Hi Lena, our next machine is a benchtop plasma cleaning gantry, sold complete with its plasma generator. The customers are water and power utilities. Their repair shops glue and pot meter electronics back into old plastic housings, and the bond fails when the surface isn't clean. They buy by tender and we expect about 300 machines a year. The tenders will ask for motors, guides, drive parts and bearings in catalogue sizes that more than one maker sells. A fitter must also be able to change the torch's worn parts from below, with the torch left in place.

Parts arrive in trays of up to 130 x 160 mm, 10 kg loaded, with the faces to be cleaned 20 to 90 mm above whatever the tray stands on. One operator runs the machine and shouldn't have to wait, so one tray gets loaded while another is being cleaned. A single pass should clean a strip at least 30 mm wide with the nozzle 10 mm off the part, and that distance has to hold within 1 mm over a tray. Travel speed is 500 mm/s horizontally and 150 mm/s vertically. Some shops want a camera next to the torch, so the head has to carry 5 kg of tooling besides the torch.

It all has to fit on a bench space 1,100 wide and 850 deep, under a shelf at 800 mm, hoses included. The whole set may weigh 70 kg. The shops have 230 V, and we may draw 1,500 W in total. They have dry air at 6 bar on 8 mm tube, but small compressors, so no more than 70 l/min. It stands indoors under their own extraction hood. One stop button must halt all motion and kill the high voltage, and the head must not drop when the power fails.

**Design reasoning**

**What the trays ask of the axes**

A 130 x 160 tray gets a table of 144 x 184 x 8 mm with M4 threads on a 20 mm grid. Faces at 20 to 90 mm plus the 10 mm gap put the nozzle 30 to 100 mm above the table. I give it 18 to 118, a stroke of 100.

I estimate a table with its slide at 1.4 kg, so 11.4 kg moves with a full tray. The head is about 4 kg of carriage, 5 kg of slider and torch and 5 kg of tooling, 14 kg in all. At 3 m/s² these need 34 N and 42 N, plus friction.

**Two lanes under a fixed bridge**

A single bed with a travelling bridge would move the bridge as well, about 9 + 14 = 23 kg. That needs 69 N before friction, and the operator would load beneath it. A turntable for two trays would be at least 306 mm across and would fit, but it only swaps trays. Both horizontal axes would still have to hang overhead.

So the bridge stands still and carries the cross and vertical axes. Two tables, 298 mm between centres, each shuttle 300 mm under it. One waits at the front while the other passes under the torch. The tables' outer edges lie at x = ±221, and the torch travels to ±250.

**A jet that sweeps a ring**

A fixed 4 mm jet would need over 30 passes for a 130 mm tray. I put the outlet 14 mm off centre, lean it outward by 25° and spin the nozzle at 2,500 rpm. At 10 mm distance the ring is 2 x (14 + 10 tan 25°) = 37 mm across. Successive rings touch up to 4 mm x 41.7 turns/s = 167 mm/s. The 500 mm/s is for moves between passes.

**One drive for three axes**

Both tables and the cross axis use the same NEMA 23 stepper and a 15 mm wide belt on a 20-tooth pulley, 60 mm a turn. At 500 mm/s the motor runs at 500 rpm and gives 0.7 N m. On a 9.55 mm radius that is 73 N, against the 34 and 42 N needed.

Each table runs on one 20 mm rail with two blocks. The rail sits 16 mm left of centre, which leaves room for the belt beside it under a 112 mm cover. A 100 N push on the table's far edge then twists the blocks with 100 x 0.088 = 8.8 N m. The slide leaves the cover through side slots, with 1 mm free above and below.

Polyurethane buffers stand 2 mm beyond the working travel. A loaded table brings ½ x 11.4 x 0.5² = 1.4 J. Stopped in about 5 mm, that peaks near 570 N.

**The bridge and its twist**

The beam is an extrusion 98 mm high, open at the back so that the motor can be reached. Two 12 mm rails lie on its 8 mm web. Bending is negligible, under 0.01 mm with the 14 kg head at mid-span, but twist is not. Ten kilograms at the torch, 201 mm ahead of the web's middle, make 20 N m. The open section's torsion constant is about 36,600 mm⁴. Without help from the screwed-on back sheet, the nozzle droops about 0.7 mm at mid-span, and its height changes about 0.25 mm across one tray.

**A vertical axis that stays up**

A belt lift would put 98 N x 9.55 mm = 0.94 N m on the motor, hardly less than the 1 N m brake holds. A ball screw of 10 mm lead brings it down to 98 x 0.010 / 2π = 0.16 N m. At 150 mm/s the motor turns at 900 rpm with 0.45 N m, about 250 N at the slide.

With the motor and brake on top of the screw, the conduit arching over them would reach about 790 mm, right under the shelf. So the motor stands behind the housing and drives through a short 1:1 belt. The housing ends at 665 mm and the conduit peaks near 700.

A brake on that motor would hold only through the belt, and a broken belt would let the head fall. So the brake hangs under the housing's foot, on the screw's own lower end. Its underside is 144 mm above the tables, well clear of faces at 90.

**Ten kilovolts inside a turning torch**

A frameless motor turns a hollow stainless spindle on two 6005 bearings. A fixed steel tube hangs down its middle. In the tube runs a PTFE liner, and in the liner the live brass rod with its copper electrode. Air flows between tube and liner. The liner is one piece, so the surface path from the electrode's top to the earthed swirl ring is 114 - 64 = 50 mm. The arc strikes over 2.5 mm between electrode and nozzle.

Four 0.8 mm holes in the swirl ring meter the air at 2 bar. 2.0 mm² x 3 bar absolute x 12 l/min x 0.77 gives about 55 l/min.

The arc returns through nozzle, barrel, spindle and two carbon brushes, which spares the bearings. Anodising must therefore be kept off the barrel's threads.

**Profiles, plate and sheet for 300 a year**

This volume pays for extrusion dies but hardly for moulds. Side members, nose, beds, covers, the tables' and the torch's slides, columns, beam and Z housing are 6063-T6 profiles. Faces that must be accurate, such as rail seats, block seats and table pads, are milled. Blocks and mounting plates are milled from 6061-T6, and most torch parts are turned. The generator's case is bent DC01 sheet, powder coated.

**Leads, air and the stop**

Cables for the cross and vertical axes climb inside the left column. Those of the vertical axis go on through a drag chain on the beam. High voltage, air and spin wires reach the torch in one 17 mm conduit.

The stop button drops a safety relay. At once it lets the brake fall in and opens two contactors in series in the generator, which cut the high voltage. The tables, the cross carriage and the nozzle have no brakes and would coast if their supply went too. So the relay keeps the four stepper drivers on for another 0.5 s, in which the controller ramps the axes down at 3 m/s². That takes 0.5 / 3 = 0.17 s and 42 mm.

The nozzle's driver brakes as soon as the contactors open. I estimate the turning parts at 0.00024 kg m², so from 262 rad/s 0.1 N m stops them in about 0.6 s. After 1 s a relay on the control board cuts that driver's supply. Unplugging the link between the units also kills the torch.

**Putting it together and keeping it running**

Cross members and side members are dowelled and screwed first. The table units follow, each largely built on the bench, then nose, electrics, deck and rear panel. Columns, beam, vertical unit and torch come next, and the generator last. The tables' belts are tensioned through holes in the rear panel, once table and cover are off and the tensioner's lock screws are slackened.

The nozzle unscrews by hand while a 6 mm pin holds the spindle. The electrode then comes out with an 8 mm socket, and the ceramic sleeve slides out after it.

**Check against the brief**

- Trays: met, 144 x 184 mm tables, each for 10 kg. Even at a table's edge that load twists the blocks with only 8.8 N m, and one block alone is rated for about 130.
- Face heights: met, nozzle 18 to 118 mm above the table.
- Loading during cleaning: missed. The layout allows it, and the head stays 103 mm from the waiting table, less what the housed spin motor stands out, but there is no guard between the lanes, and one is needed before anybody loads there. It takes closed sides, a screen between the lanes as high as the raised head allows, and before each lane a door that stays locked while its table moves or the head is there, and bars both while open. Their frame, locks and wiring are still to be worked out.
- Strip width: 37 mm by geometry. The cleaning effect is to be tested.
- Distance within 1 mm: to be tested; beam twist alone takes 0.25 mm.
- Speeds: to be tested under load. The force is there.
- 5 kg of tooling: to be tested. Drive and brake carry it, and it hangs on four spare M5 threads at the foot of the tool plate. With its weight 100 mm ahead of the plate, the lower two alone, 8 mm above the edge, would take about 310 N each. The second pair, 18 mm higher, brings that down to about 90 N at most.
- Bench space: met without the lane guards, about 950 x 735 x 700 mm with hoses, and with the drag chain's bend at its far right. The guards must keep within the 150 mm of width and 115 mm of depth that are left.
- Mass: to be weighed with all changes built in. Volumes and catalogue weights add up to about 67 kg, which leaves 3 kg for the lane guards and what the housed spin motor adds. If they need more, the base's steel tray, about 5 kg, must become aluminium, which saves about 3 kg.
- 1,500 W: to be tested. Full outputs add up to 1,000 + 350 + 96 = 1,446 W, which leaves little for losses, though the motors seldom load their supply fully. At 88% efficiency they draw 1,643 W, so the control board caps the generator at 750 W, wherever its knob stands: 1,196 / 0.88 = 1,359 W, and still 1,495 W at 80%.
- Air: about 55 l/min, to be tested. The generator's filter regulator takes the shops' 8 mm tube and brings their 6 bar down to 2.
- Stop: to be tested. The high voltage goes at once. By the sums above the axes stand after 0.17 s, within their 0.5 s of supply, and the nozzle after about 0.6 s, within its 1 s.
- Head on power failure: met, 1 N m of brake against 0.16, on the screw itself, so the head stays up even with a broken belt.
- Catalogue parts: met for steppers, guides and bearings. The belt lengths of 918, 1,290 and 207 mm, the brake's size, the ball screw, the pulleys and the toothed idlers are still to be confirmed with a second maker. Missed for the spin motor, which is frameless and glued in. A housed motor beside the torch, with a belt, must replace it. Its place, its mount and the belt's way into the body are still to be worked out.
- Torch service from below: met for nozzle, electrode and ceramic sleeve, missed for the carbon brushes, which sit inside the body under the upper flange. They must run instead on a brass ring, seated on the barrel's bare metal below the lower flange. Their holders there, and a way past the body for the arc's return lead, are still to be worked out.

Two points stay open. The steppers have no encoders, so a lost step shows only at the next homing, and until then the nozzle may run at the wrong distance. The controller must therefore home the axes after every tray and report any shift, so that the tray can be cleaned again. And only the covers and the blocks' wipers keep dust off the guides. How often these need cleaning and grease must be worked out before release.

Still missing from the model below:

- Needed for release: lane guards, brushes.
- Needed for tenders: spin motor.

design.py (build123d, millimetres) builds the pieces and their assembly, and ends with product, the parts list, where each made piece names the folder of its shop programs. Its other words: bodies: what moves as one, the first standing still; joins: how the copies of a body hold; joints: a tree, each at 0 in the pose drawn; stops: copies that meet at the end of a range; couples: gears, screws, belts and cables; cables: drawn only; order: each copy with the way it comes from, and how far; show: about six seconds of the product at work; slings: cloth or cord fast to two bodies; carries: the load of its use; yearly: how many are made in a year; spec: the ratings, loads, sizes and flows of such a product; drives: what moves each axis; tools: tool points with their payload; unit: two parts of one bought reducer or screw. Part 1 of 5:

FILE: design.py
"""Benchtop plasma cleaning gantry: two shuttle tables, a bridge with X and Z, a rotary torch and its generator."""
import math
from functools import cache
from itertools import product as combinations

from build123d import *


X, Y, Z = Vector(1, 0, 0), Vector(0, 1, 0), Vector(0, 0, 1)
ORIGIN = [(0, 0, 0)]
CUT = Mode.SUBTRACT
STANDING = (Align.CENTER, Align.CENTER, Align.MIN)


def pair(half, middle=0):
    return middle - half, middle + half


def row(count, pitch, middle=0):
    return tuple(middle + (k - (count - 1) / 2) * pitch for k in range(count))


def grid(*axes):
    return list(combinations(*(a if isinstance(a, tuple) else (a,) for a in axes)))


def ring(radius, count, z, start=0):
    turns = [math.radians(start + 360 * k / count) for k in range(count)]
    return [(radius * math.cos(a), radius * math.sin(a), z) for a in turns]


def both_sides(half):
    """A whole outline from its right half."""
    return [*half, *((-u, *rest) for u, *rest in reversed(half))]


def above_and_below(half):
    """A whole outline from its upper half."""
    return [*half, *((u, -v, *rest) for u, v, *rest in reversed(half))]


# ---- Threads and fits
PITCH = {3: 0.5, 4: 0.7, 5: 0.8, 6: 1, 8: 1.25}
CLEARANCE = {3: 3.4, 4: 4.5, 5: 5.5, 6: 6.6, 8: 9}
HEAD_ROOM = {3: 6.5, 4: 7.5, 5: 9, 6: 11, 8: 14.5}
CAP_HEAD = {3: 5.5, 4: 7, 5: 8.5, 6: 10, 8: 13}
FINE_PITCH, CLINCH_HOLE, BENT_CLEARANCE = 1, 4.2, 3.8  # the last two for M3: its clinch nut, and its play between bent sheets
DOWEL_PRESS, DOWEL_SLIP = -0.02, 0.02
PROFILE_R, SHOULDER, FACING = 0.5, 1.5, 0.5  # of extrusions: corner radius, height of a milled seat's shoulder, stock on a milled face

# ---- Travel, and where each axis stands
X_TRAVEL, X_AT = 500, -14
Y_FRONT, Y_HOME, Y_AT = 137, 437, (318, 172)
Z_TRAVEL, Z_TO_HOME = 100, 14
OVERTRAVEL, BUFFER = 2, (10, 20)  # each buffer stands so far beyond the working travel

# ---- Base
BASE_HALF, BASE_BOTTOM, DECK_TOP, BASE_REAR = 323, 15, 130, 576
DECK_T, TRAY_T, SIDE_WEB, SIDE_WIDTH = 6, 2, 12, 32
DECK_UNDER, TRAY_TOP, BASE_INNER = DECK_TOP - DECK_T, BASE_BOTTOM + TRAY_T, BASE_HALF - SIDE_WEB
SIDE_GROOVES, FLANGE_X = (36, 120), 301
NOSE_REAR, NOSE_RECESS, NOSE_WALL = 54, 16, 3
NOSE_SLOPE = (0, 92), (46, DECK_TOP)
NOSE_PORTS, NOSE_CAP_SCREWS = ((6, 81), (22, 21), (47, 124)), ((60, 44), (60, 102))
BUTTON_X, STOP_X, BUTTONS_UP = (-230, 68, 122, 230), 176, 27
BUTTON_HOLE, STOP_HOLE = 16.2, 22.3  # 16 and 22 mm panel devices, IEC 60947-5-1
PENDANT_X, ROCKER_X, FRONT_ROW_Z, ROCKER_CUTOUT = -193, 208, 38, (28, 22)
DSUB_CUTOUT, DSUB_SHELL, DSUB_FLANK, DSUB_PITCH, DSUB_HOLE = (20.5, 11.4, 3.4), (19.3, 10.7, 3), 10, 25, 3.1  # DE-9, IEC 60807-3
INLET_CUTOUT, INLET_PITCH = (28, 32), 36  # IEC 60320 C14 with fuse drawer
FAN_SIZE, FAN_DEPTH, FAN_PITCH = 80, 25, 71.5
FOOT_Y = (90, 545)
CROSS_Y, CROSS_W, CROSS_H, CROSS_SCREW = (150, 365), 50, 25, 16
TRAY_SCREWS = grid(pair(FLANGE_X), (190, 330, 500), BASE_BOTTOM)
TRAY_NOSE_SCREWS = grid(row(3, 200), 47, BASE_BOTTOM)
REAR_SCREWS = grid(pair(BASE_HALF - SIDE_WEB / 2), BASE_REAR, (50, 100))
REAR_INLET_X, REAR_LINK_X, REAR_FAN_X, REAR_ROW_Z = 255, -240, 20, 70
DECK_SCREW_Y = (80, 245, 530)

# ---- Electrics on the tray
SUPPLY_AT, SUPPLY_SIZE, SUPPLY_HOLES = (-178, 258), (215, 115, 30), grid(pair(75), pair(25), 0)
DRIVER_AT, DRIVER_TURN = [(10, 258), (250, 455), (-250, 135), (250, 258)], (0, 180, 0, 180)  # X, Z, Y1 and Y2; the plugs of each face open floor
DRIVER_SIZE, DRIVER_PLUG, DRIVER_PLUG_Z = (75.5, 118, 34), 10, 18  # DM542
FUSES_AT, FUSES_SIZE, FUSE_X = (-52, 532), (50, 70, 32), row(6, 7)  # just inside the rear panel
CARD_AT, CARD_SIZE = (-238, 472), (100, 150, 28)
RELAY_AT, RELAY_SIZE = (-62, 445), (45, 90, 34)
BOARD_AT, BOARD_SIZE, BOARD_T, BOARD_HOLES, STANDOFF = (20, 440), (110, 80), 1.6, grid(pair(50), pair(35)), 10
XH_PITCH, PH_PITCH = 2.5, 2  # JST plugs on the boards
EARTH_AT, PANEL_EARTH, FRAME_EARTH_X, NOSE_EARTH = (240, 540), (215, BASE_REAR + TRAY_T, REAR_ROW_Z), 260, (270, 13, 81)
WASHER_T, PLAIN_WASHER_T = 0.5, 0.8

# ---- Belt drive of X, Y1 and Y2; heights count from the motor's face
MOTOR_SIZE, MOTOR_LENGTH, MOTOR_FLANGE = 56.4, 54, 5
MOTOR_PILOT, MOTOR_HOLES, MOTOR_SHAFT = 38.1, pair(23.57), 8  # NEMA 23 face
PULLEY_TEETH, BELT_PITCH, PULLEY_D, PULLEY_FLANGE = 20, 3, 18.4, 24  # HTD 3M
PULLEY_FOOT, SET_SCREW_AT, WHEEL_FOOT, WHEEL_TOP = 2.5, 6, 9.5, 27.5
BELT_FOOT, BELT_WIDTH, BELT_BACK = 11, 15, 1.3
BED_T, SLIDE_UNDER = 8, 36
CLAMP_TEETH, CLAMP_GROOVE, CLAMP_T, CLAMP_SCREWS, CLAMP_SCREW_AT = 9, (2, 1.2), 4, pair(5), 31.5
CLAMP_LENGTH = (CLAMP_TEETH + 1) * BELT_PITCH - CLAMP_GROOVE[0]  # each end lies between two teeth of the belt
CLAMP_OFFSET, CLAMP_SQUEEZE = 8, 0.3  # the clamp stands off the slide's middle, away from the motor, and pinches the belt's back
ANCHOR_LENGTH, ANCHOR_OUT, ANCHOR_HOLES, ANCHOR_POCKET = 30, 17, grid(pair(11), 13), (37, 7.9, 1.5)
FLAG_AHEAD, FLAG_WIDTH, FLAG_DROP, FLAG_FOOT, FLAG_T, FLAG_HOLES = 33, 16, 20, 15.5, 1, grid(-4, (-6, -12))
SENSOR_AHEAD, SENSOR_HOLES, SENSOR_FOOT = 31, grid(8, pair(3.5)), 3  # the clamp is 11 short of the switch when the slide meets its buffer
TENSIONER_T, TENSIONER_NOSE, TAKE_UP, PIN_STUB = 10, 16, 6.5, 6
LOCK_AT, LOCK_PITCH = 23.5, 11
TENSIONER_HOLES = grid(pair(LOCK_PITCH / 2, LOCK_AT), 0)
IDLER_BEARING = 5, 13, 4  # 695
CLIP_GROOVE = 4, WHEEL_TOP + 0.1, 0.75  # DIN 6799 size 4
IDLER_OUTSIDE = [(PULLEY_FLANGE, 0), (PULLEY_FLANGE, 1), (PULLEY_D, 1), (PULLEY_D, 17), (PULLEY_FLANGE, 17), (PULLEY_FLANGE, 18)]
IDLER_SEAT = IDLER_BEARING[1] - 0.01  # N7
IDLER_INSIDE = [(13.6, 0), (IDLER_SEAT, 0.3), (IDLER_SEAT, 4), (11, 4), (11, 14), (IDLER_SEAT, 14), (IDLER_SEAT, 17.7), (13.6, 18)]
PIN_OUTSIDE = [(5.4, -9), (PIN_STUB + 0.01, -8), (PIN_STUB + 0.01, 0), (7.4, 0), (7.4, WHEEL_FOOT), (4.99, WHEEL_FOOT), (4.99, 29.6), (4.2, 30)]

# ---- Y units
Y_UNIT_X, Y_HALF, Y_ENDS, Y_TOP, Y_BLOCK_T, Y_COVER_T = 149, 56, (55, 555), 154, 10, 3
Y_SLOT = 138, 145
Y_BED_Z, Y_MOTOR, Y_CENTRES, Y_BELT_X = 103, 96, 429, 24
Y_JACK_Z, Y_DOWEL_X = Y_BED_Z - TENSIONER_T / 2, 10
Y_BED = Y_ENDS[0] + Y_BLOCK_T, Y_ENDS[1] - Y_BLOCK_T
Y_FLOOR, SADDLE_UNDER = Y_BED_Z + BED_T, Y_BED_Z + SLIDE_UNDER
Y_RAIL_X, Y_RAIL_LENGTH, Y_RAIL_HOLES, Y_RAIL_Y = -16, 420, row(7, 60), (Y_FRONT + Y_HOME) / 2  # EG20 rail
Y_BLOCK_SIZE, Y_BLOCKS, Y_BLOCK_HOLES, Y_RAIL_SEAT, NIPPLE_LENGTH = (50, 42, 28), pair(25), pair(16), 7, 12
Y_BED_SCREW_X, Y_LEDGE_X, Y_COVER_SCREW_X = pair(42), 64, pair(35)
Y_END_HOLES = grid(pair(51), 134) + grid(pair(40), Y_BED_Z + BED_T / 2)
TABLE_HALF, TABLE_LENGTH, TABLE_TOP, TABLE_T, TABLE_GRID = 72, 184, 168, 8, 20
SADDLE_LENGTH, SADDLE_WEB, TABLE_SCREWS = 100, 8, grid(pair(65), pair(30))
SADDLE_EDGE, Y_BUFFER_Z = Y_RAIL_X - Y_BLOCK_SIZE[1] / 2, 144  # the buffers meet the saddle's web, above the blocks' grease nipples
Y_STOP, Y_STOP_SCREWS, Y_STOP_SEAT = (Y_RAIL_X, Y_HOME + OVERTRAVEL + SADDLE_LENGTH / 2 + BUFFER[1]), grid(0, (14, 26)), Y_FLOOR + 9

# ---- Columns and beam
COLUMN_W, COLUMN_D, COLUMN_Y, COLUMN_INNER_WALL = 34, 100, 450, 6
COLUMN_X, COLUMN_PORTS = BASE_HALF + COLUMN_W / 2, row(3, 36)
COLUMN_BOLT_Y, COLUMN_BOLT_Z, CABLE_WAY = pair(18), (48, 104), (18, 76, 22)
COLUMN_DOWEL_Y, COLUMN_DOWEL_Z, BEAM_DOWEL_X = pair(42), 76, COLUMN_X - 11
BEAM_Z, BEAM_HALF_H, BEAM_FRONT, BEAM_REAR, BEAM_HALF = 432, 49, 400, 498.5, 354
BEAM_WALL, BEAM_LIP, BEAM_WEB_BACK, BEAM_CAP_T, LID_T = 8, 3, 442, 3, 1.5
BEAM_WEB, BEAM_TOP, COLUMN_TOP = BEAM_WEB_BACK - BED_T, BEAM_Z + BEAM_HALF_H, BEAM_Z - BEAM_HALF_H
BEAM_COVER_Y, BEAM_COVER_T, BEAM_BLOCK_T, BEAM_COVER_SCREW_X, BEAM_COVER_SCREW_Z = 393, 4, 24, 346, pair(15)
CAP_BEAM_HOLES, CAP_BLOCK_HOLES = grid((449, 494), pair(45)), grid((416, 429), pair(42))
LID_ENDS, LID_HOLES = (320, BEAM_HALF), grid(328, (448, 488))
BACK_HOLES, BLOCK_BOLT_X, BLOCK_BOLT_Z = grid(row(4, 205), pair(45)), BEAM_HALF - BEAM_BLOCK_T / 2, pair(14)
X_CENTRES, X_RAIL_Z, X_RAIL_LENGTH, X_RAIL_HOLES, X_BLOCKS = 615, 31, 640, row(25, 25), pair(46)  # MGN12 rails
MGN_HEIGHT, MGN_HOLES_ALONG, MGN_HOLES_ACROSS, MGN_SEAT = 13, 7.5, 10, 3.5
MGN_SIZE = 34.7, 27, MGN_HEIGHT
CARRIAGE_HALF, RIB_HALF, RIB_Z, RIB_SCREW_X = 68, 32, (38, 45), pair(11)
NOTCH_DEPTH, NOTCH_WIDTH, NOTCH_R = 10, 24, 6.5  # a buffer meets the carriage's web in a notch at each end
CABLE_SLOT_X, CHAIN_Y = -283, 470

# ---- Z unit
Z_HALF, Z_BACK, Z_SLOT_REAR, Z_COVER_Y, Z_BOTTOM, Z_TOP = 40, 376, 325, 302, 350, 665
Z_FOOT_T, Z_TOP_T, COVER_T, Z_COVER_SCREW_X = 8, 6, 2.5, pair(14)
Z_FLOOR, Z_HOUSING = Z_BACK - BED_T, (Z_BOTTOM + Z_FOOT_T, Z_TOP - Z_TOP_T)
Z_END_HOLES = grid(pair(33), Z_BACK - BED_T / 2)
Z_RAIL_X, Z_RAIL_Z, Z_RAIL_LENGTH, Z_RAIL_HOLES, Z_BLOCKS = 22.5, 490, 220, row(9, 25), (512.5, 549.5)  # MGN12 rails
SCREW_Y, SCREW_LEAD, SCREW_END, Z_CENTRES, Z_MOTOR_FACE = 338, 10, 6, 73.5, 630.5
Z_SLACK, Z_TAKE_UP = 6, 3  # the motor slides in to take the belt over its flanges, and out to tighten it
Z_SENSOR_Z, Z_FLAG_Y = 597, 354  # the flag passes right through its switch
THRUST_Z, THRUST_SCREW_X, RETAINER_T, RETAINER_X = (611, 628), pair(27), 2, pair(16)
THRUST_BEARING, FOOT_BEARING = (8, 22, 7), (8, 16, 5)  # 608 and 688
BRAKE_D, BRAKE_BORE, BRAKE_LENGTH, BRAKE_SINK, BRAKE_HOLES = 50, 17, 38, 10, ring(20.5, 3, 0)
BRAKE_HUB, BRAKE_HUB_SCREW, BRAKE_SHAFT = (-18, -4), -11, -19.5  # heights from the underside of the Z foot, where the brake hangs
NUT_HOLES = ring(16, 2, 0, 30) + ring(16, 2, 0, -30)  # flange of the 1210 ball nut
Z_BUFFER_AT, MOTOR_PLATE_SCREW_X = (-28, SCREW_Y), pair(32)
SLIDER_Z, SLIDER_HALF, SLIDER_FRONT, SLIDER_SEAT = (473, 568), 51, 301, 323
SLIDER_BACK, SLIDER_RIB = Z_FLOOR - MGN_HEIGHT, (-8, Z_RAIL_X - MGN_SIZE[1] / 2)  # the right-hand blocks lie against the rib
WING_RECESS_AT, WING_RECESS = (312.5, 497), (12, 1.5)
TOOL_PLATE_T, TOOL_PLATE_FOOT, TOOL_SCREW_X, TOOL_SCREW_Z, SPARE_HOLES = 8, 370, pair(46), (450, 485, 520, 555), grid(pair(29), (378, 396))
MOUNT_T, MOUNT_HALF, MOUNT_Z, MOUNT_HOLES = 8, 36, (405, 555), grid(pair(29), (451, 540))
HOOD_REAR, HOOD_FOOT, HOOD_T, HOOD_VENTS, HOOD_SCREW_X = 446, 525, 1.5, row(13, 8.7, 595), pair(12)
BRACKET_T, JUNCTION_Z, JUNCTION_HOLES = 3, (484, 522), grid(pair(32), 503)

# ---- Drag chain and conduit
CHAIN_W, CHAIN_H, CHAIN_R, CHAIN_PITCH, CHAIN_BEND_X, CHAIN_LINKS = 38, 20, 50.5, 26, 186, (17, 6, 7)
CHAIN_START, CHAIN_END = CHAIN_BEND_X - CHAIN_LINKS[0] * CHAIN_PITCH, CHAIN_BEND_X - CHAIN_LINKS[2] * CHAIN_PITCH
CHAIN_BAR, CHAIN_SCREW_Y, SHELF_Z = 2, pair(11.5, CHAIN_Y), BEAM_TOP + 2 * CHAIN_R
CONDUIT_D, CLIP_AT, CLIP_HOLES, CLIP_H = 17, (-26, 514), grid(pair(7), -17), 22

# ---- Torch; heights count from the nozzle's mouth
TORCH_D, MOUTH_Z, FLAT_OUT, FLAT_HALF, TORCH_BOLT_X, TORCH_BOLT_SINK = 95, 272, 48, 28, pair(21), 3.5
TORCH_Y = SLIDER_FRONT - TOOL_PLATE_T - MOUNT_T - FLAT_OUT
LOWER_FLANGE, UPPER_FLANGE, FLANGE_TOP, TORCH_TOP, FLANGE_BLANK = (133, 145), (233, 245), 247, 305, 112
NECK_D, NECK_THREAD, NECK_GROOVES, NECK_GROOVE = 33, 24, row(11, 5.5, 82), (30, 2.5)
BODY_BORE, BODY_SCREW_R, WIRE_WAY, WEB_TOP = 76, 42, (0, 30), 211
SPIN_BEARING, SPIN_BEARING_Z, STATOR_Z = (25, 47, 12), (143, 196), (160, 185)  # 6005
BRUSH_Z, BRUSH_SCREWS, MAGNET_R, HALL_SCREW_Y = 217.5, grid(28, pair(7.5)), 14, -26
BRUSH_TURNS, TORCH_EARTH = [Rot(0, 0, angle) for angle in (0, 180)], (10, 37, FLANGE_TOP)
LOCK_HOLE, LOCK_Z, SPANNER_HOLE, SPANNER_Z = (6.2, 3), 190.5, (4.1, 3), 112.5  # a 6 mm pin holds the spindle, a pin spanner DIN 1810 B turns the barrel
GAS_FLANGE, GAS_SCREW_R, BARB_AT, CAP_SCREW_R, GLAND_THREAD = 258, 21.5, (0, -14), 34, 20
OUTLET_R, OUTLET_LEAN, OUTLET_D, OUTLET_DEPTH = 14, 25, 4, 26
SWIRL_OFFSET, SWIRL_Z, SWIRL_D, SWIRL_DEPTH = 4.5, 119.5, 0.8, 6  # four holes pass 55 l/min at 0.2 MPa
LIP_SEAL, LIP_SEAL_Z = (16, 22, 4), 123  # DIN 3760: shuts the air's way up, and follows 0.2 of run-out
# Live metal is 50 from earth along every surface, for 10 kV by IEC 60664-1: electrode to swirl ring, down the gas cap's stem, and over its tower
ELECTRODE_TOP, SWIRL_FOOT, TUBE_FOOT, STEM_FOOT, CAP_WEB, GAS_CAP_TOP = 64, 114, 121.5, 196, (248, 256), 276
NOZZLE_OUTSIDE = [(45, 0), (47, 1), (47, 6, 20), (NECK_D, 24, 45), (NECK_D, 46.5), (32, 47), (NECK_THREAD, 47), (NECK_THREAD, 56.2), (22.4, 57)]
NOZZLE_INSIDE = [(0, 17), (10, 20), (10, 32), (14, 50), (14, 57)]  # the arc strikes over 2.5 mm at its top
NOZZLE_RELIEF, SPINDLE_RELIEF = (22.6, 47, 2), (22.6, 137.5, 2)
BARREL_OUTSIDE = [(32, 47), (NECK_D, 47.5), (NECK_D, 115), (31, 115.5), (31, 142.5), (30, 143)]
BARREL_INSIDE = [(NECK_THREAD, 47), (NECK_THREAD, 60), (23, 60), (23, 63), (22.3, 63.5), (22.3, 112.5), (19, 112.5), (19, LIP_SEAL_Z), (LIP_SEAL[1], LIP_SEAL_Z),
                 (LIP_SEAL[1], 127), (23, 127.5), (23, 129), (NECK_THREAD, 129), (NECK_THREAD, 138), (25, 138.5), (25, 142.7), (25.6, 143)]
SLEEVE_RING, SLEEVE_GROOVE = (21.5, 1.5), (24.4, 105, 2)  # squeezed 20%, it holds the ceramic sleeve while the nozzle is off
SPINDLE_SEAT, SPINDLE_PILOT = SPIN_BEARING[0] + 0.01, 24.98  # k5, and g6 to centre the barrel
SPINDLE_OUTSIDE = [(22.4, 130.5), (NECK_THREAD, 131.3), (NECK_THREAD, 139.5), (SPINDLE_PILOT, 140), (SPINDLE_PILOT, 143.5), (SPINDLE_SEAT, 144), (SPINDLE_SEAT, 155),
                   (31.5, 155), (31.5, 160), (29.95, 160), (29.95, 195.5), (29, 196), (SPINDLE_SEAT, 196), (SPINDLE_SEAT, 221), (24.4, 222)]
SPINDLE_INSIDE = [(19, 130.5), (19, 222)]
LOWER_OUTSIDE = [(54, 116), (56, 117), (56, 133), (FLANGE_BLANK, 133), (FLANGE_BLANK, 145), (75.95, 145), (75.95, 154), (74, 155)]
LOWER_INSIDE = [(33, 116), (33, 143), (47, 143), (47, 154.5), (48, 155)]
BODY_OUTSIDE = [(94, 145), (TORCH_D, 145.5), (TORCH_D, 232.5), (94, 233)]
BODY_INSIDE = [(77, 145), (BODY_BORE, 145.5), (BODY_BORE, 185), (70, 185), (70, 196), (48, 196), (47, 196.5), (47, 208.4), (42, 208.4), (42, WEB_TOP),
               (BODY_BORE, WEB_TOP), (BODY_BORE, 232.5), (77, 233)]
UPPER_OUTSIDE = [(75, 230), (75.95, 230.5), (75.95, 233), (FLANGE_BLANK, 233), (FLANGE_BLANK, 245), (90.9, 245), (90.9, 246.6), (90.1, FLANGE_TOP)]
UPPER_INSIDE = [(16.6, 230), (16, 230.3), (16, 245.4), (36, 245.4), (36, FLANGE_TOP)]  # the recess leads the air from the barb to the tube
CAP_OUTSIDE = [(94.4, 245), (TORCH_D, 245.3), (TORCH_D, 303.5), (92, TORCH_TOP)]
CAP_INSIDE = [(91.6, 245), (91, 245.3), (91, 297), (GLAND_THREAD, 297), (GLAND_THREAD, TORCH_TOP)]
SLIP_OUTSIDE = [(35, 212), (36, 212.5), (36, 224), (34, 225)]
SLIP_INSIDE = [(25.8, 212), (24.95, 212.5), (24.95, 222), (19, 222), (19, 225)]
ROD_D, ROD_ENDS, ROD_RELIEF, PLUG_FOOT, CROSS_PIN, CROSS_PIN_Z = 5, (57.5, 266), (3.1, ELECTRODE_TOP - 1.2, 1.2), 258, (2, 10), CAP_WEB[1] - 1
ROD_OUTSIDE = [(3, ROD_ENDS[0]), (4, ROD_ENDS[0] + 0.5), (4, ELECTRODE_TOP), (ROD_D, ELECTRODE_TOP), (ROD_D, PLUG_FOOT), (4, PLUG_FOOT), (4, ROD_ENDS[1] - 0.5), (3, ROD_ENDS[1])]
GAS_CAP_OUTSIDE = [(11, STEM_FOOT), (12, STEM_FOOT + 1), (12, FLANGE_TOP), (49, FLANGE_TOP), (50, 247.5), (50, 257.5), (49, GAS_FLANGE), (18, GAS_FLANGE),
                   (18, 275.5), (17, GAS_CAP_TOP)]
GAS_CAP_INSIDE = [(10.1, STEM_FOOT), (9.1, STEM_FOOT + 1), (9.1, CAP_WEB[0]), (ROD_D - 0.02, CAP_WEB[0]), (ROD_D - 0.02, CAP_WEB[1]), (14, CAP_WEB[1]), (14, 275.5), (15, GAS_CAP_TOP)]
LINER_SEAL, ROD_SEAL, CAP_SEAL = (9, 1), (5, 2.5), (32, 2)  # FKM O-rings, each squeezed about 20%
TUBE_BORE = 13
TUBE_OUTSIDE = [(15, TUBE_FOOT), (15.97, 122.8), (15.97, 129), (18, 130), (18, 230), (16.04, 230), (16.04, 244.4), (15.4, 245.4)]
TUBE_INSIDE = [(14.1, TUBE_FOOT), (13.5, 121.8), (13.5, 128), (TUBE_BORE, 128.5), (TUBE_BORE, 245.4)]
SWIRL_OUTSIDE = [(13, SWIRL_FOOT), (15, SWIRL_FOOT + 1), (15, TUBE_FOOT), (13.53, TUBE_FOOT), (13.53, 127), (12.9, 127.5)]
SWIRL_INSIDE = [(9.7, SWIRL_FOOT), (9.1, 114.3), (9.1, 118), (11, 118.8), (11, 127.5)]
SWIRL_GROOVE = 10.6, 115.5, 1.4
ELECTRODE_FLATS = 8, 58  # for a socket spanner
ELECTRODE_OUTSIDE = [(3, 46), (9, 52), (9, ELECTRODE_TOP - 0.5), (8, ELECTRODE_TOP)]
ELECTRODE_INSIDE = [(0, 52.5), (3.3, 53.5), (3.3, 56), (4, 56), (4, ELECTRODE_TOP)]
LINER, CERAMIC = (9, 5.1, ELECTRODE_TOP, 244), (22, 17, 57, 112)  # the liner carries no load, and has 1.5 to grow in
PIN_SLOT, CONTACT_D, CONTACT_LENGTH = (CROSS_PIN[1] + 1, CROSS_PIN[0], CROSS_PIN[0]), 5.5, 15

# ---- Generator
GEN_HALF, GEN_DEPTH, GEN_BOTTOM, GEN_TOP, GEN_T, GEN_FLANGE, GEN_SIDE_T = 96, 400, 11, 307, 1.5, 34, 1
GEN_FRONT = [(0, 214), (24, 257), (96, GEN_TOP)]
GEN_FLOOR, GEN_LIP = GEN_BOTTOM + GEN_T, 18
GEN_SIDE = [(20, 31, 2), (380, 31, 2), (380, 287, 2), (102, 287, 2), (39, 243, 2), (20, 209, 2)]
GEN_SIDE_SCREWS = [(60, 38), (340, 38), (373, 151), (340, 280), (125, 280), (27, 151)]
VENT_PITCH, VENT_ROW = 11, 10
REAR_VENT = (219, 224), ["#######", "#######", "#######", " ###   ", "   ### ", "#######", "#######", "#######"]
FRONT_VENT = (100, 154), ["### ###", "### ###", "### ###", "#######", "#######", "### ###", "### ###", "### ###"]
LOUVRE, LOUVRE_ROWS, GRILLE_Z, GRILLE_SIZE, GRILLE_T = (148, 9.5, 5), row(11, 11.6, 2), 86, (160, 142), 1
CONTROL_Z, READOUT_X, POWER_SWITCH_X, READOUT_CUTOUT, KNOB_HOLE = 178, -52, 54, (31, 31), 10.2
DISPLAY_AT, DISPLAY_CUTOUT, SMALL_BUTTON_AT, LARGE_BUTTON_AT = (-14, 43), (82, 43), (64, 62), (64, 25)
HANDLE_Y, HANDLE_HOLES, GEN_FEET = 252, grid(pair(52), pair(32)), grid(pair(77), (26, 368))
GEN_LIP_X = pair(45)
GEN_FAN_AT, GEN_INLET_AT, GEN_LINK_AT, AIR_HOLE_AT = (35, 165), (62, 45), (15, 70), (40, 236)
REGULATOR_AT = (-46, 236)  # nothing electric lies under its drain
PORT_AT, PORT_THREADS, PORT_DEPTH, PORT_NOSE, PLUG_LENGTH = ((60, 98), (15, 98), (15, 45)), (20, 16, 14), 22, 12, 50  # high voltage, spin and air to the torch
CONTACTOR_AT, CONTACTOR_SIZE = grid(-46, (105, 180)), (45, 70, 57)  # inside the rear wall
REGULATOR_HOLES = grid(pair(27), 32)
INVERTER_AT, INVERTER_HOLES, INVERTER_TOP, SPACER = (0, 110), grid(pair(50), pair(55), 0), 55, 45
TRANSFORMER_AT, TRANSFORMER_HOLES = (-30, 242), grid(pair(38), pair(38), 0)
AUX_AT, AUX_SIZE, SPIN_DRIVER_AT, SPIN_DRIVER_SIZE = (58, 242), (50, 100, 70), (-40, 322), (55, 50, 22)
VALVE_AT, VALVE_HOLES, GEN_EARTH_AT = (40, 318), grid(pair(20), 0), (70, 345)
HOOD_EARTH, SIDE_EARTH = (0, GEN_DEPTH - GEN_T, GEN_TOP - 11), (330, 70)
GROMMETS = {"Column": (CABLE_WAY[2], SIDE_WEB + COLUMN_INNER_WALL), "Housing": (14, BED_T), "Air": (10, GEN_T)}  # hole and wall

# ---- Places of the sub-assemblies
BASE = Location()
BEAM = Pos(0, 0, BEAM_Z)
Y_UNITS = [Pos(x, 0, 0) for x in pair(Y_UNIT_X)]
SADDLES = [unit * Pos(0, y, 0) for unit, y in zip(Y_UNITS, Y_AT)]
Z_UNIT = Pos(X_AT, 0, 0)
TORCH = Pos(X_AT, TORCH_Y, MOUTH_Z)
GENERATOR = Location((-455, 68, 0), (0, 0, 2))


def frame(origin, x_dir, z_dir):
    return Location(Plane(origin, x_dir, z_dir))


def slope(low, high):
    """A leaning panel between two (y, z) corners: x to the right, y up the slope, z outward."""
    return frame((0, *low), X, (0, low[1] - high[1], high[0] - low[0]))


def y_drive(y):
    """A place on the belt line of a Y unit: x toward home, z along the motor's shaft."""
    return frame((Y_BELT_X, y, Y_BED_Z), Y, Z)


def x_drive(x):
    """The same on the belt line of the beam."""
    return frame((x, BEAM_WEB_BACK, 0), -X, -Y)


Y_STATIONS = *(y_drive(y) * Rot(0, 0, 180) for y in (Y_MOTOR, Y_MOTOR + Y_CENTRES)), y_drive(Y_HOME + CLAMP_OFFSET + SENSOR_AHEAD)
X_STATIONS = x_drive(-X_CENTRES / 2), x_drive(X_CENTRES / 2), x_drive(-X_TRAVEL / 2 + CLAMP_OFFSET - SENSOR_AHEAD)
MOTORS, IDLERS, HOMES = ([*(unit * y for unit in Y_UNITS), BEAM * x] for y, x in zip(Y_STATIONS, X_STATIONS))
CLAMPS = [*(saddle * y_drive(CLAMP_OFFSET) for saddle in SADDLES), BEAM * x_drive(X_AT + CLAMP_OFFSET)]
Z_MOTOR = frame((0, SCREW_Y + Z_CENTRES, Z_MOTOR_FACE), Y, Z)
Z_SCREW_PULLEY = frame((0, SCREW_Y, Z_MOTOR_FACE), Y, Z)
SCREW_BRAKE = frame((0, SCREW_Y, Z_BOTTOM), Y, Z)
Z_SENSOR, Z_FLAG = frame((0, Z_FLOOR, Z_SENSOR_Z), Z, -Y), frame((0, Z_FLAG_Y, SLIDER_Z[1]), Y, -Z)
SENSORS = [*(home * Pos(0, 0, BED_T) for home in HOMES), Z_UNIT * Z_SENSOR]
FLAGS = [*(clamp * Pos(FLAG_AHEAD, 0, SLIDE_UNDER) for clamp in CLAMPS), Z_UNIT * Z_FLAG]
PULLEYS = [*MOTORS, Z_UNIT * Z_MOTOR, Z_UNIT * Z_SCREW_PULLEY]
Y_END_BLOCKS = Pos(0, Y_ENDS[0], 0), Pos(0, Y_ENDS[1], 0) * Rot(0, 0, 180)
DESK = slope(*NOSE_SLOPE) * Pos(0, BUTTONS_UP)
FRONT = frame((0, NOSE_RECESS, FRONT_ROW_Z), X, -Y)
REAR = frame((0, BASE_REAR + TRAY_T, REAR_ROW_Z), X, Y)
TRAY = Pos(0, 0, TRAY_TOP)
GEN_DESK = slope(*GEN_FRONT[1:])
GEN_FACE = frame((0, 0, CONTROL_Z), X, -Y)
GEN_TRAY = Pos(0, 0, GEN_FLOOR)
CONTROL_BOARD = GEN_TRAY * Pos(*INVERTER_AT, INVERTER_TOP + SPACER)


def gen_rear(at):
    return frame((at[0], GEN_DEPTH, at[1]), -X, Y)


DRIVERS = [TRAY * Pos(*at) * Rot(0, 0, turn) for at, turn in zip(DRIVER_AT, DRIVER_TURN)]
CONTACTORS = [gen_rear(at) * Rot(0, 180, 0) * Pos(0, 0, GEN_T) for at in CONTACTOR_AT]
PORTS = [GENERATOR * gen_rear(at) for at in PORT_AT]


def on(place, points, z=0):
    """Points of a pattern, laid at height z of a place."""
    return [tuple((place * Pos(p[0], p[1], z)).position) for p in points]


def normal(place):
    return Plane(place).z_dir


def ears(at, size):
    """The two screw holes of an electric module."""
    return grid(at[0], pair(size[1] / 2 - 3, at[1]))


# ---- Features
def facing(points, out):
    return [Location(Plane(p, z_dir=out)) for p in points]


def block(xs, ys, zs, mode=Mode.ADD):
    with Locations((min(xs), min(ys), min(zs))):
        Box(*(abs(b - a) for a, b in (xs, ys, zs)), align=Align.MIN, mode=mode)


def rod(points, way, d, length, mode=Mode.ADD):
    with Locations(*facing(points, way)):
        Cylinder(d / 2, length, align=STANDING, mode=mode)


def drilled(points, out, d, depth):
    rod(points, -out, d, depth, CUT)


def tapped(points, out, m, depth):
    """A blind thread, drilled three pitches deeper. A thread right through is drilled() at its major diameter."""
    drilled(points, out, m, depth)
    drilled(points, out, m - PITCH[m], depth + 3 * PITCH[m])


def counterbored(points, out, m, depth, sink):
    drilled(points, out, CLEARANCE[m], depth)
    drilled(points, out, HEAD_ROOM[m], sink)


def lead_in(points, out, d, width):
    with Locations(*facing(points, -out)):
        Cone(d / 2 + width, d / 2, width, align=STANDING, mode=CUT)


def countersunk(points, out, m, depth):
    drilled(points, out, CLEARANCE[m], depth)
    lead_in(points, out, CLEARANCE[m], (2.24 * m - CLEARANCE[m]) / 2)  # ISO 10642


def outline(corners, radius=0):
    """A sketch through corners (u, v) or (u, v, radius)."""
    with BuildSketch() as sketch:
        with BuildLine():
            Polyline(*(c[:2] for c in corners), close=True)
        make_face()
        radii = [c[2] if len(c) > 2 else radius for c in corners]
        for r in sorted(set(radii) - {0}):
            spots = [Vector(*c[:2]) for c, own in zip(corners, radii) if own == r]
            fillet([v for v in sketch.vertices() if any((Vector(v) - s).length < 1e-4 for s in spots)], r)
    return sketch.sketch


def oblong(us, vs, radius=0):
    return outline([(us[0], vs[0]), (us[1], vs[0]), (us[1], vs[1]), (us[0], vs[1])], radius)


def along_x(sketch, span, mode=Mode.ADD):
    extrude(Plane.YZ.offset(span[0]) * sketch, span[1] - span[0], dir=X, mode=mode)


def along_y(sketch, span, mode=Mode.ADD):
    extrude(Plane.XZ.offset(-span[0]) * sketch, span[1] - span[0], dir=Y, mode=mode)


def along_z(sketch, span, mode=Mode.ADD):
    extrude(Plane.XY.offset(span[0]) * sketch, span[1] - span[0], dir=Z, mode=mode)


def window(place, size, depth, radius=1):
    extrude(place * oblong(pair(size[0] / 2), pair(size[1] / 2), radius), depth, dir=-normal(place), mode=CUT)


def slots(place, points, length, width, depth):
    with BuildSketch() as sketch:
        with Locations(*points):
            SlotOverall(length, width)
    extrude(place * sketch.sketch, depth, dir=-normal(place), mode=CUT)


def hexagon(flats, span, mode=Mode.ADD):
    with BuildSketch() as sketch:
        RegularPolygon(flats / 2, 6, major_radius=False)
    along_z(sketch.sketch, span, mode)


def turned(outside, inside=()):
    """A revolve from corners (diameter, z) or (diameter, z, radius), both lists rising."""
    inside = list(inside) or [(0, outside[-1][1])]
    if inside[0][0] == 0:
        inside.insert(0, (0, outside[0][1]))
    revolve(Plane.XZ * outline([(d / 2, *rest) for d, *rest in [*outside, *reversed(inside)]]), Axis.Z)


def groove(d, z, width):
    revolve(Plane.XZ * oblong((d / 2, d), (z, z + width)), Axis.Z, mode=CUT)


def inner_groove(d, z, width):
    rod([(0, 0, z)], Z, d, width, CUT)


def dowel_seats(round_at, slot_at, d, depth):
    """A reamed hole for one dowel, and for the other a short slot along its place's x."""
    drilled(on(round_at, ORIGIN), normal(round_at), d + DOWEL_SLIP, depth)
    slots(slot_at, [(0, 0)], d + 2, d + DOWEL_SLIP, depth)


def turn_angles(path):
    ways = [Vector(*b) - Vector(*a) for a, b in zip(path, path[1:])]
    return [math.atan2(a.cross(b).Z, a.dot(b)) for a, b in zip(ways, ways[1:])]


def folded(path, t):
    """The section of sheet that lies left of a path, with bends of one thickness inside."""
    ways = [(Vector(*b) - Vector(*a)).normalized() for a, b in zip(path, path[1:])]
    near, far = [], []
    for corner, way, angle in zip(path, [ways[0], *ways], [0, *turn_angles(path), 0]):
        other = Vector(*corner) + (Z.cross(way) - way * math.tan(angle / 2)) * t
        radii = (0, 0) if angle == 0 else (2 * t, t) if angle > 0 else (t, 2 * t)
        near.append((*corner, radii[0]))
        far.append((other.X, other.Y, radii[1]))
    return outline(near + far[::-1])


def side_flanges(a, b, angles):
    """Mitred flanges on both edges of the generator's panel from a to b."""
    way, reach, gap = Vector(0, b[0] - a[0], b[1] - a[1]), 2 * GEN_T, 0.3
    start, end = (math.tan(angle / 2) for angle in angles)
    place = frame((0, *a), way, X)
    mitred = outline([(reach * start + gap, 0), (way.length - reach * end - gap, 0), (way.length - reach * end - gap, reach),
                      (way.length - GEN_FLANGE * end - gap, GEN_FLANGE), (GEN_FLANGE * start + gap, GEN_FLANGE), (reach * start + gap, reach)])
    channel = folded([(GEN_FLANGE, GEN_HALF), (0, GEN_HALF), (0, -GEN_HALF), (GEN_FLANGE, -GEN_HALF)], GEN_T)
    with BuildPart() as flanges:
        along_x(channel, (0, way.length))
        along_z(mitred, pair(GEN_HALF + 1), Mode.INTERSECT)
    add(place * flanges.part)


def drive_seats(motor, idler, home):
    """What a bed needs for a belt drive: the motor's face, the tensioner's slots and the home switch."""
    up = normal(motor)
    drilled(on(motor, ORIGIN), -up, MOTOR_PILOT + 0.1, BED_T)
    drilled(on(motor, grid(MOTOR_HOLES, MOTOR_HOLES)), -up, 4, BED_T)
    slots(idler * Pos(0, 0, BED_T), [(0, 0)], TAKE_UP + 9, 9, BED_T)
    slots(idler * Pos(0, 0, BED_T), [(LOCK_AT, 0)], TAKE_UP + LOCK_PITCH + CLEARANCE[4], CLEARANCE[4], BED_T)
    drilled(on(home, SENSOR_HOLES), -up, 3, BED_T)
    drilled(on(home, ORIGIN), -up, 5.5, BED_T)


def clamp_seats(place, t):
    """The belt anchor's pocket, and holes for it and the home flag, in a slide of thickness t."""
    slots(place * Pos(0, 0, SLIDE_UNDER + ANCHOR_POCKET[2]), [(0, (PULLEY_D / 2 + ANCHOR_OUT) / 2)], *ANCHOR_POCKET)
    drilled(on(place, ANCHOR_HOLES, SLIDE_UNDER), -normal(place), CLEARANCE[3], t)
    drilled(on(place * Pos(FLAG_AHEAD, 0), FLAG_HOLES, SLIDE_UNDER), -normal(place), 3, t)


def inlet_seat(place, t):
    window(place, INLET_CUTOUT, t)
    drilled(on(place, grid(pair(INLET_PITCH / 2), 0)), normal(place), CLEARANCE[3], t)


def d_shape(width, height, radius):
    lean = math.radians(DSUB_FLANK)
    corner = width / 2 - radius + radius / math.tan(math.pi / 4 - lean / 2)
    return outline(both_sides([(corner - height * math.tan(lean), -height / 2), (corner, height / 2)]), radius)


def d_socket_seat(place, t, threaded=False):
    extrude(place * d_shape(*DSUB_CUTOUT), t, dir=-normal(place), mode=CUT)
    if threaded:
        drilled(on(place, grid(pair(DSUB_PITCH / 2), 0)), normal(place), 3, t)
    else:  # in sheet the posts' holes run into the window
        slots(place, [(0, 0)], DSUB_PITCH + DSUB_HOLE, DSUB_HOLE, t)


def fan_seat(place, t):
    slots(place, grid(0, row(9, 7)), 60, 4, t)
    drilled(on(place, grid(pair(FAN_PITCH / 2), pair(FAN_PITCH / 2))), normal(place), CLEARANCE[4], t)


# ---- Base
def side_member_section():
    lip = BASE_HALF - SIDE_WIDTH
    grooves = [corner for z in SIDE_GROOVES for corner in ((BASE_HALF, z - 3), (BASE_HALF - 3, z - 3), (BASE_HALF - 3, z + 3), (BASE_HALF, z + 3))]
    return outline([(BASE_INNER, BASE_BOTTOM), (BASE_HALF, BASE_BOTTOM), *grooves, (BASE_HALF, DECK_TOP, 2), (BASE_INNER, DECK_TOP), (BASE_INNER, DECK_UNDER),
                    (lip, DECK_UNDER), (lip, DECK_UNDER - 9), (BASE_INNER, DECK_UNDER - 9, 3), (BASE_INNER, TRAY_TOP + 10, 3), (lip, TRAY_TOP + 10),
                    (lip, TRAY_TOP), (BASE_INNER, TRAY_TOP)], PROFILE_R)


@cache
def make_right_side_member():
    cross_z = Y_BED_Z - CROSS_H / 2
    with BuildPart() as member:
        along_y(side_member_section(), (NOSE_REAR, BASE_REAR))
        for y in CROSS_Y:
            counterbored(grid(BASE_HALF, pair(CROSS_SCREW, y), cross_z), X, 6, SIDE_WEB, 6.5)
        drilled(grid(BASE_HALF, CROSS_Y, cross_z), X, 6 + DOWEL_SLIP, SIDE_WEB)
        drilled([(BASE_HALF, COLUMN_Y + y, z) for y, z in grid(COLUMN_BOLT_Y, COLUMN_BOLT_Z)], X, 8, SIDE_WEB)
        drilled([(BASE_HALF, COLUMN_Y + y, COLUMN_DOWEL_Z) for y in COLUMN_DOWEL_Y], X, 6 + DOWEL_PRESS, 10)
        drilled([(BASE_HALF, COLUMN_Y + CABLE_WAY[0], CABLE_WAY[1])], X, CABLE_WAY[2], SIDE_WEB)
        drilled([(BASE_HALF, *p) for p in NOSE_CAP_SCREWS], X, 3, SIDE_WEB)
        drilled(grid(FLANGE_X, DECK_SCREW_Y, DECK_UNDER), Z, 5, 9)
        drilled([(x, y, TRAY_TOP) for x, y, _ in TRAY_SCREWS if x > 0], -Z, 4, 10)
        drilled(grid(FLANGE_X, FOOT_Y, TRAY_TOP), -Z, 8, 10)
        tapped([p for p in REAR_SCREWS if p[0] > 0], Y, 4, 10)
    return member.part


def make_left_side_member():
    right = make_right_side_member()
    with BuildPart() as member:
        mirror(right, Plane.YZ)
    return member.part


def make_cross_member():
    with BuildPart() as member:
        Box(2 * BASE_INNER, CROSS_W, CROSS_H)
        tapped([(FRAME_EARTH_X, 0, CROSS_H / 2)], Z, 4, 7)
        for side in (-1, 1):
            tapped(grid(side * BASE_INNER, pair(CROSS_SCREW), 0), X * side, 6, 16)
            drilled([(side * BASE_INNER, 0, 0)], X * side, 6 + DOWEL_PRESS, 10)
            tapped([(side * Y_UNIT_X + x, 0, CROSS_H / 2) for x in Y_BED_SCREW_X], Z, 5, 10)
            drilled([(side * Y_UNIT_X + Y_DOWEL_X, 0, CROSS_H / 2)], Z, 6 + DOWEL_PRESS, 10)
    return member.part


def nose_section():
    return outline([(NOSE_REAR, DECK_TOP), (*NOSE_SLOPE[1], 4), (*NOSE_SLOPE[0], 4), (0, 66, 3), (NOSE_RECESS, 56, 2), (NOSE_RECESS, BASE_BOTTOM, 2),
                    (38, BASE_BOTTOM), (38, TRAY_TOP), (NOSE_REAR, TRAY_TOP), (NOSE_REAR, 23), (36, 23), (32, 19), (26, 19), (26, 25), (19, 25), (19, 57.7, 3),
                    (3, 67.7), (3, 77), (NOSE_EARTH[1], 77), (NOSE_EARTH[1], 85), (3, 85), (3, 90.6), (43, 123.6), (43, 120), (51, 120), (51, 127), (NOSE_REAR, 127)], PROFILE_R)


def make_nose():
    with BuildPart() as nose:
        along_x(nose_section(), pair(BASE_HALF))
        drilled(on(DESK, grid(BUTTON_X, 0)), normal(DESK), BUTTON_HOLE, NOSE_WALL + 1)
        drilled(on(DESK, grid(STOP_X, 0)), normal(DESK), STOP_HOLE, NOSE_WALL + 1)
        d_socket_seat(FRONT * Pos(PENDANT_X, 0), NOSE_WALL, threaded=True)
        window(FRONT * Pos(ROCKER_X, 0), ROCKER_CUTOUT, NOSE_WALL, 1.3)
        drilled([(x, y, TRAY_TOP) for x, y, _ in TRAY_NOSE_SCREWS], -Z, 4, 6)
        tapped([NOSE_EARTH], Y, 4, 7)
        for side in (-1, 1):
            tapped([(side * BASE_HALF, *p) for p in NOSE_PORTS], X * side, 3, 8)
    return nose.part


def make_nose_cap():
    with BuildPart() as cap:
        along_x(outline([(66, BASE_BOTTOM), (66, DECK_TOP), (*NOSE_SLOPE[1], 4), (*NOSE_SLOPE[0], 4), (0, 66, 3), (NOSE_RECESS, 56), (NOSE_RECESS, BASE_BOTTOM)], 2), (0, TRAY_T))
        drilled([(0, *p) for p in NOSE_PORTS + NOSE_CAP_SCREWS], -X, CLEARANCE[3], TRAY_T)
    return cap.part


DECK_SCREWS = grid((*pair(FLANGE_X), *pair(Y_UNIT_X - Y_LEDGE_X)), DECK_SCREW_Y, DECK_TOP)


def make_deck():
    with BuildPart() as deck:
        along_z(oblong(pair(BASE_INNER - 0.6), (NOSE_REAR + 0.3, BASE_REAR - 0.3), 1), (DECK_UNDER, DECK_TOP))
        for x in pair(Y_UNIT_X):
            along_z(oblong(pair(Y_HALF + 0.7, x), (0, Y_ENDS[1] + 1), 1), (DECK_UNDER, DECK_TOP), CUT)
        countersunk(DECK_SCREWS, Z, 5, DECK_T)
    return deck.part


MODULE_SCREWS = [p for at in DRIVER_AT for p in ears(at, DRIVER_SIZE)] + ears(CARD_AT, CARD_SIZE) + ears(RELAY_AT, RELAY_SIZE) + ears(FUSES_AT, FUSES_SIZE)


def make_tray():
    with BuildPart() as tray:
        along_z(oblong(pair(BASE_INNER - 0.6), (39, BASE_REAR - 0.3), 2), (BASE_BOTTOM, TRAY_TOP))
        drilled(on(TRAY, TRAY_SCREWS + TRAY_NOSE_SCREWS) + on(TRAY * Pos(*SUPPLY_AT), SUPPLY_HOLES), Z, CLEARANCE[4], TRAY_T)
        drilled(grid(pair(FLANGE_X), FOOT_Y, TRAY_TOP), Z, CLEARANCE[8], TRAY_T)
        drilled(on(TRAY, MODULE_SCREWS) + on(TRAY * Pos(*BOARD_AT), BOARD_HOLES), Z, CLINCH_HOLE, TRAY_T)
        drilled(on(TRAY, [EARTH_AT]), Z, 4, TRAY_T)
        slots(TRAY, grid(row(4, 110), row(4, 10, 95)), 80, 4, TRAY_T)
    return tray.part


def make_rear_panel():
    with BuildPart() as panel:
        along_y(oblong(pair(BASE_HALF), (BASE_BOTTOM, DECK_TOP), 2), (BASE_REAR, BASE_REAR + TRAY_T))
        drilled(REAR_SCREWS, -Y, CLEARANCE[4], TRAY_T)
        inlet_seat(REAR * Pos(REAR_INLET_X, 0), TRAY_T)
        d_socket_seat(REAR * Pos(REAR_LINK_X, 0) * Rot(0, 0, 180), TRAY_T)
        drilled(grid(pair(Y_UNIT_X, Y_BELT_X), BASE_REAR, Y_JACK_Z), -Y, 7.5, TRAY_T)  # a key reaches the Y belts' tension screws through these
        fan_seat(REAR * Pos(REAR_FAN_X, 0), TRAY_T)
        drilled([PANEL_EARTH], Y, 4, TRAY_T)
    return panel.part


# ---- Belt drive
def belt_grooves(foot):
    """The teeth of a wheel whose lower flange starts at foot."""
    rod(ring(PULLEY_D / 2 - 0.3, PULLEY_TEETH, foot + 1, 9), Z, 1.8, 16, CUT)


def make_idler():
    with BuildPart() as idler:
        turned(IDLER_OUTSIDE, IDLER_INSIDE)
        belt_grooves(0)
    return idler.part


def make_idler_pin():
    with BuildPart() as pin:
        turned(PIN_OUTSIDE)
        groove(*CLIP_GROOVE)
    return pin.part


def make_tensioner():
    with BuildPart() as tensioner:
        along_z(oblong((-TENSIONER_NOSE, 35), pair(14), 2), (-TENSIONER_T, 0))
        drilled(ORIGIN, Z, PIN_STUB + DOWEL_PRESS, TENSIONER_T)
        drilled(on(BASE, TENSIONER_HOLES), Z, 4, TENSIONER_T)
        tapped([(-TENSIONER_NOSE, 0, -TENSIONER_T / 2)], -X, 4, 9.8)
    return tensioner.part

def make_belt_anchor():
    face, top = PULLEY_D / 2, SLIDE_UNDER + ANCHOR_POCKET[2]
    with BuildPart() as anchor:
        block(pair(ANCHOR_LENGTH / 2), (face, ANCHOR_OUT), (BELT_FOOT - 1, top))
        block(pair(ANCHOR_LENGTH / 2), (face, face + BELT_BACK - CLAMP_SQUEEZE), (0, BELT_FOOT + BELT_WIDTH + 0.5), CUT)
        drilled(grid(CLAMP_SCREWS, face, CLAMP_SCREW_AT), -Y, 3, ANCHOR_OUT - face)
        tapped(on(BASE, ANCHOR_HOLES, top), Z, 3, 8.5)
    return anchor.part


def make_belt_clamp():
    face = PULLEY_D / 2
    with BuildPart() as clamp:
        block(pair(CLAMP_LENGTH / 2), (face - CLAMP_T, face), (BELT_FOOT - 1, SLIDE_UNDER - 0.5))
        slots(frame((0, face, BELT_FOOT + 2), Z, Y), grid(0, row(CLAMP_TEETH, BELT_PITCH)), 2 * BELT_WIDTH, *CLAMP_GROOVE)  # the belt's teeth lie in these grooves
        drilled(grid(CLAMP_SCREWS, face, CLAMP_SCREW_AT), Y, CLEARANCE[3], CLAMP_T)
    return clamp.part


def make_home_flag():
    with BuildPart() as flag:
        along_x(folded([(FLAG_T / 2, -FLAG_DROP), (FLAG_T / 2, 0), (-FLAG_FOOT, 0)], FLAG_T), pair(FLAG_WIDTH / 2))
        drilled(on(BASE, FLAG_HOLES), Z, CLEARANCE[3], FLAG_T)
    return flag.part


# ---- Y units
def y_bed_section():
    ledge = Y_LEDGE_X + 8
    half = [(Y_HALF, Y_BED_Z), (Y_HALF, DECK_UNDER - 8), (ledge, DECK_UNDER - 8), (ledge, DECK_UNDER), (Y_HALF, DECK_UNDER), (Y_HALF, Y_SLOT[0]),
            (47, Y_SLOT[0]), (47, 130), (52, 127), (52, Y_FLOOR, 1)]
    pad = [(Y_RAIL_X + 10, Y_FLOOR, 0), (Y_RAIL_X + 10, Y_FLOOR + 1.5), (Y_RAIL_X - 13, Y_FLOOR + 1.5), (Y_RAIL_X - 13, Y_FLOOR)]
    return outline(half + pad + both_sides(half)[len(half):], PROFILE_R)


def make_y_bed():
    with BuildPart() as bed:
        along_y(y_bed_section(), Y_BED)
        block((Y_RAIL_X - 10, Y_RAIL_X + 11), Y_BED, (Y_FLOOR, Y_FLOOR + 2), CUT)  # rail seat with its shoulder
        drilled([(Y_RAIL_X, Y_RAIL_Y + y, Y_FLOOR) for y in Y_RAIL_HOLES], Z, 5, BED_T)
        drilled(grid(Y_BED_SCREW_X, CROSS_Y, Y_FLOOR), Z, CLEARANCE[5], BED_T)
        dowel_seats(*(frame((Y_DOWEL_X, y, Y_FLOOR), Y, Z) for y in CROSS_Y), 6, BED_T)
        drilled(grid(pair(Y_LEDGE_X), DECK_SCREW_Y, DECK_UNDER), Z, 5, 8)
        drilled(on(Pos(*Y_STOP), Y_STOP_SCREWS, Y_FLOOR), Z, 5, BED_T)
        drive_seats(*Y_STATIONS)
        for y, out in zip(Y_BED, (-Y, Y)):
            tapped([(x, y, z) for x, z in Y_END_HOLES], out, 3, 8)
    return bed.part


def make_y_end_block():
    with BuildPart() as end:
        block(pair(Y_HALF), (0, Y_BLOCK_T), (Y_BED_Z - 12, Y_TOP - Y_COVER_T))
        drilled([(x, 0, z) for x, z in Y_END_HOLES], -Y, CLEARANCE[3], Y_BLOCK_T)
        drilled([(-Y_BELT_X, 0, Y_JACK_Z)], -Y, CLEARANCE[4], Y_BLOCK_T)
        tapped([(Y_RAIL_X, Y_BLOCK_T, Y_BUFFER_Z)], Y, 4, 6)
        tapped(grid(Y_COVER_SCREW_X, Y_BLOCK_T / 2, Y_TOP - Y_COVER_T), Z, 3, 7)
    return end.part


def make_y_stop():
    top = Y_BUFFER_Z + 5.5
    with BuildPart() as stop:
        along_z(oblong(pair(9.5), (0, 34), 1), (Y_FLOOR, top))
        counterbored(on(BASE, Y_STOP_SCREWS, top), Z, 5, top - Y_FLOOR, top - Y_STOP_SEAT)
        tapped([(0, 0, Y_BUFFER_Z)], -Y, 4, 6)
    return stop.part


def y_cover_section():
    inner = Y_HALF - Y_COVER_T
    return outline(both_sides([(inner, Y_TOP - Y_COVER_T, 0), (inner, Y_SLOT[1]), (Y_HALF, Y_SLOT[1]), (Y_HALF, Y_TOP, 1.5)]), PROFILE_R)


Y_COVER_SCREWS = [p for end in Y_END_BLOCKS for p in on(end, grid(Y_COVER_SCREW_X, Y_BLOCK_T / 2), Y_TOP)]


def make_y_cover():
    with BuildPart() as cover:
        along_y(y_cover_section(), Y_ENDS)
        for y in Y_ENDS:
            block(pair(Y_HALF), pair(Y_BLOCK_T + 0.3, y), (Y_SLOT[1], Y_TOP - Y_COVER_T), CUT)
        countersunk(Y_COVER_SCREWS, Z, 3, Y_COVER_T)
    return cover.part


def saddle_section():
    cheek, top, web = Y_HALF + 2, TABLE_TOP - TABLE_T + FACING, SADDLE_UNDER + SADDLE_WEB
    pad = [(SADDLE_EDGE - 5, SADDLE_UNDER, 0), (SADDLE_EDGE - 5, SADDLE_UNDER - SHOULDER), (7, SADDLE_UNDER - SHOULDER), (7, SADDLE_UNDER, 0)]
    return outline(both_sides([(cheek, SADDLE_UNDER), (cheek, DECK_TOP + 2), (TABLE_HALF, DECK_TOP + 2), (TABLE_HALF, top), (cheek, top),
                               (cheek, Y_SLOT[1] - 1), (51, Y_SLOT[1] - 1), (48, web)]) + pad, PROFILE_R)


SADDLE_SCREWS = [(Y_RAIL_X + x, y) for x, y in grid(Y_BLOCK_HOLES, Y_BLOCKS)]


def make_saddle():
    with BuildPart() as saddle:
        along_y(saddle_section(), pair(SADDLE_LENGTH / 2))
        block((SADDLE_EDGE, 8), pair(SADDLE_LENGTH), (SADDLE_UNDER - SHOULDER, SADDLE_UNDER), CUT)  # milled seat of the blocks, with its shoulder
        block(pair(TABLE_LENGTH), pair(SADDLE_LENGTH), (TABLE_TOP - TABLE_T, TABLE_TOP), CUT)  # milled pads of the table
        counterbored(on(BASE, SADDLE_SCREWS, SADDLE_UNDER + SADDLE_WEB), Z, 5, SADDLE_WEB, 2)
        clamp_seats(y_drive(CLAMP_OFFSET), SADDLE_WEB)
        tapped(on(BASE, TABLE_SCREWS, TABLE_TOP - TABLE_T), Z, 5, 10)
    return saddle.part


def make_table():
    with BuildPart() as table:
        along_z(oblong(pair(TABLE_HALF), pair(TABLE_LENGTH / 2), 2), (-TABLE_T, 0))
        drilled(grid(row(7, TABLE_GRID), row(9, TABLE_GRID), 0), Z, 4, TABLE_T)
        drilled(grid(pair(50), -70, 0), Z, 4 + DOWEL_SLIP, TABLE_T - 2)  # blind, for a jig's two pins ISO 8734
        countersunk(on(BASE, TABLE_SCREWS), Z, 5, TABLE_T)
    return table.part


# ---- Bridge
def column_section():
    with BuildSketch() as section:
        RectangleRounded(COLUMN_W, COLUMN_D, 2)
        with Locations(((COLUMN_INNER_WALL - 4) / 2, 0)):
            RectangleRounded(COLUMN_W - COLUMN_INNER_WALL - 4, COLUMN_D - 8, 1, mode=CUT)
        with Locations(*grid(0, COLUMN_PORTS)):
            Rectangle(COLUMN_W - 4, 4)
            Circle(6.5)
        with Locations((BEAM_DOWEL_X - COLUMN_X, 0)):
            Circle(5.5)
        with Locations(*grid(-COLUMN_W / 2, pair(COLUMN_PORTS[-1]))):
            Rectangle(2, 3, mode=CUT)
    return section.sketch


def make_column():
    with BuildPart() as column:
        along_z(column_section(), (BASE_BOTTOM, COLUMN_TOP))
        drilled(grid(-COLUMN_W / 2, COLUMN_BOLT_Y, COLUMN_BOLT_Z), -X, CLEARANCE[8], COLUMN_INNER_WALL)
        drilled(grid(COLUMN_W / 2, COLUMN_BOLT_Y, COLUMN_BOLT_Z), X, HEAD_ROOM[8], 4)
        drilled(grid(-COLUMN_W / 2, pair(CABLE_WAY[0]), CABLE_WAY[1]), -X, CABLE_WAY[2], COLUMN_INNER_WALL)
        drilled(grid(-COLUMN_W / 2, COLUMN_DOWEL_Y, COLUMN_DOWEL_Z), -X, 6 + DOWEL_SLIP, COLUMN_INNER_WALL)
        tapped(grid(0, COLUMN_PORTS, COLUMN_TOP), Z, 6, 16)
        drilled([(BEAM_DOWEL_X - COLUMN_X, 0, COLUMN_TOP)], Z, 4 + DOWEL_PRESS, 8)
    return column.part
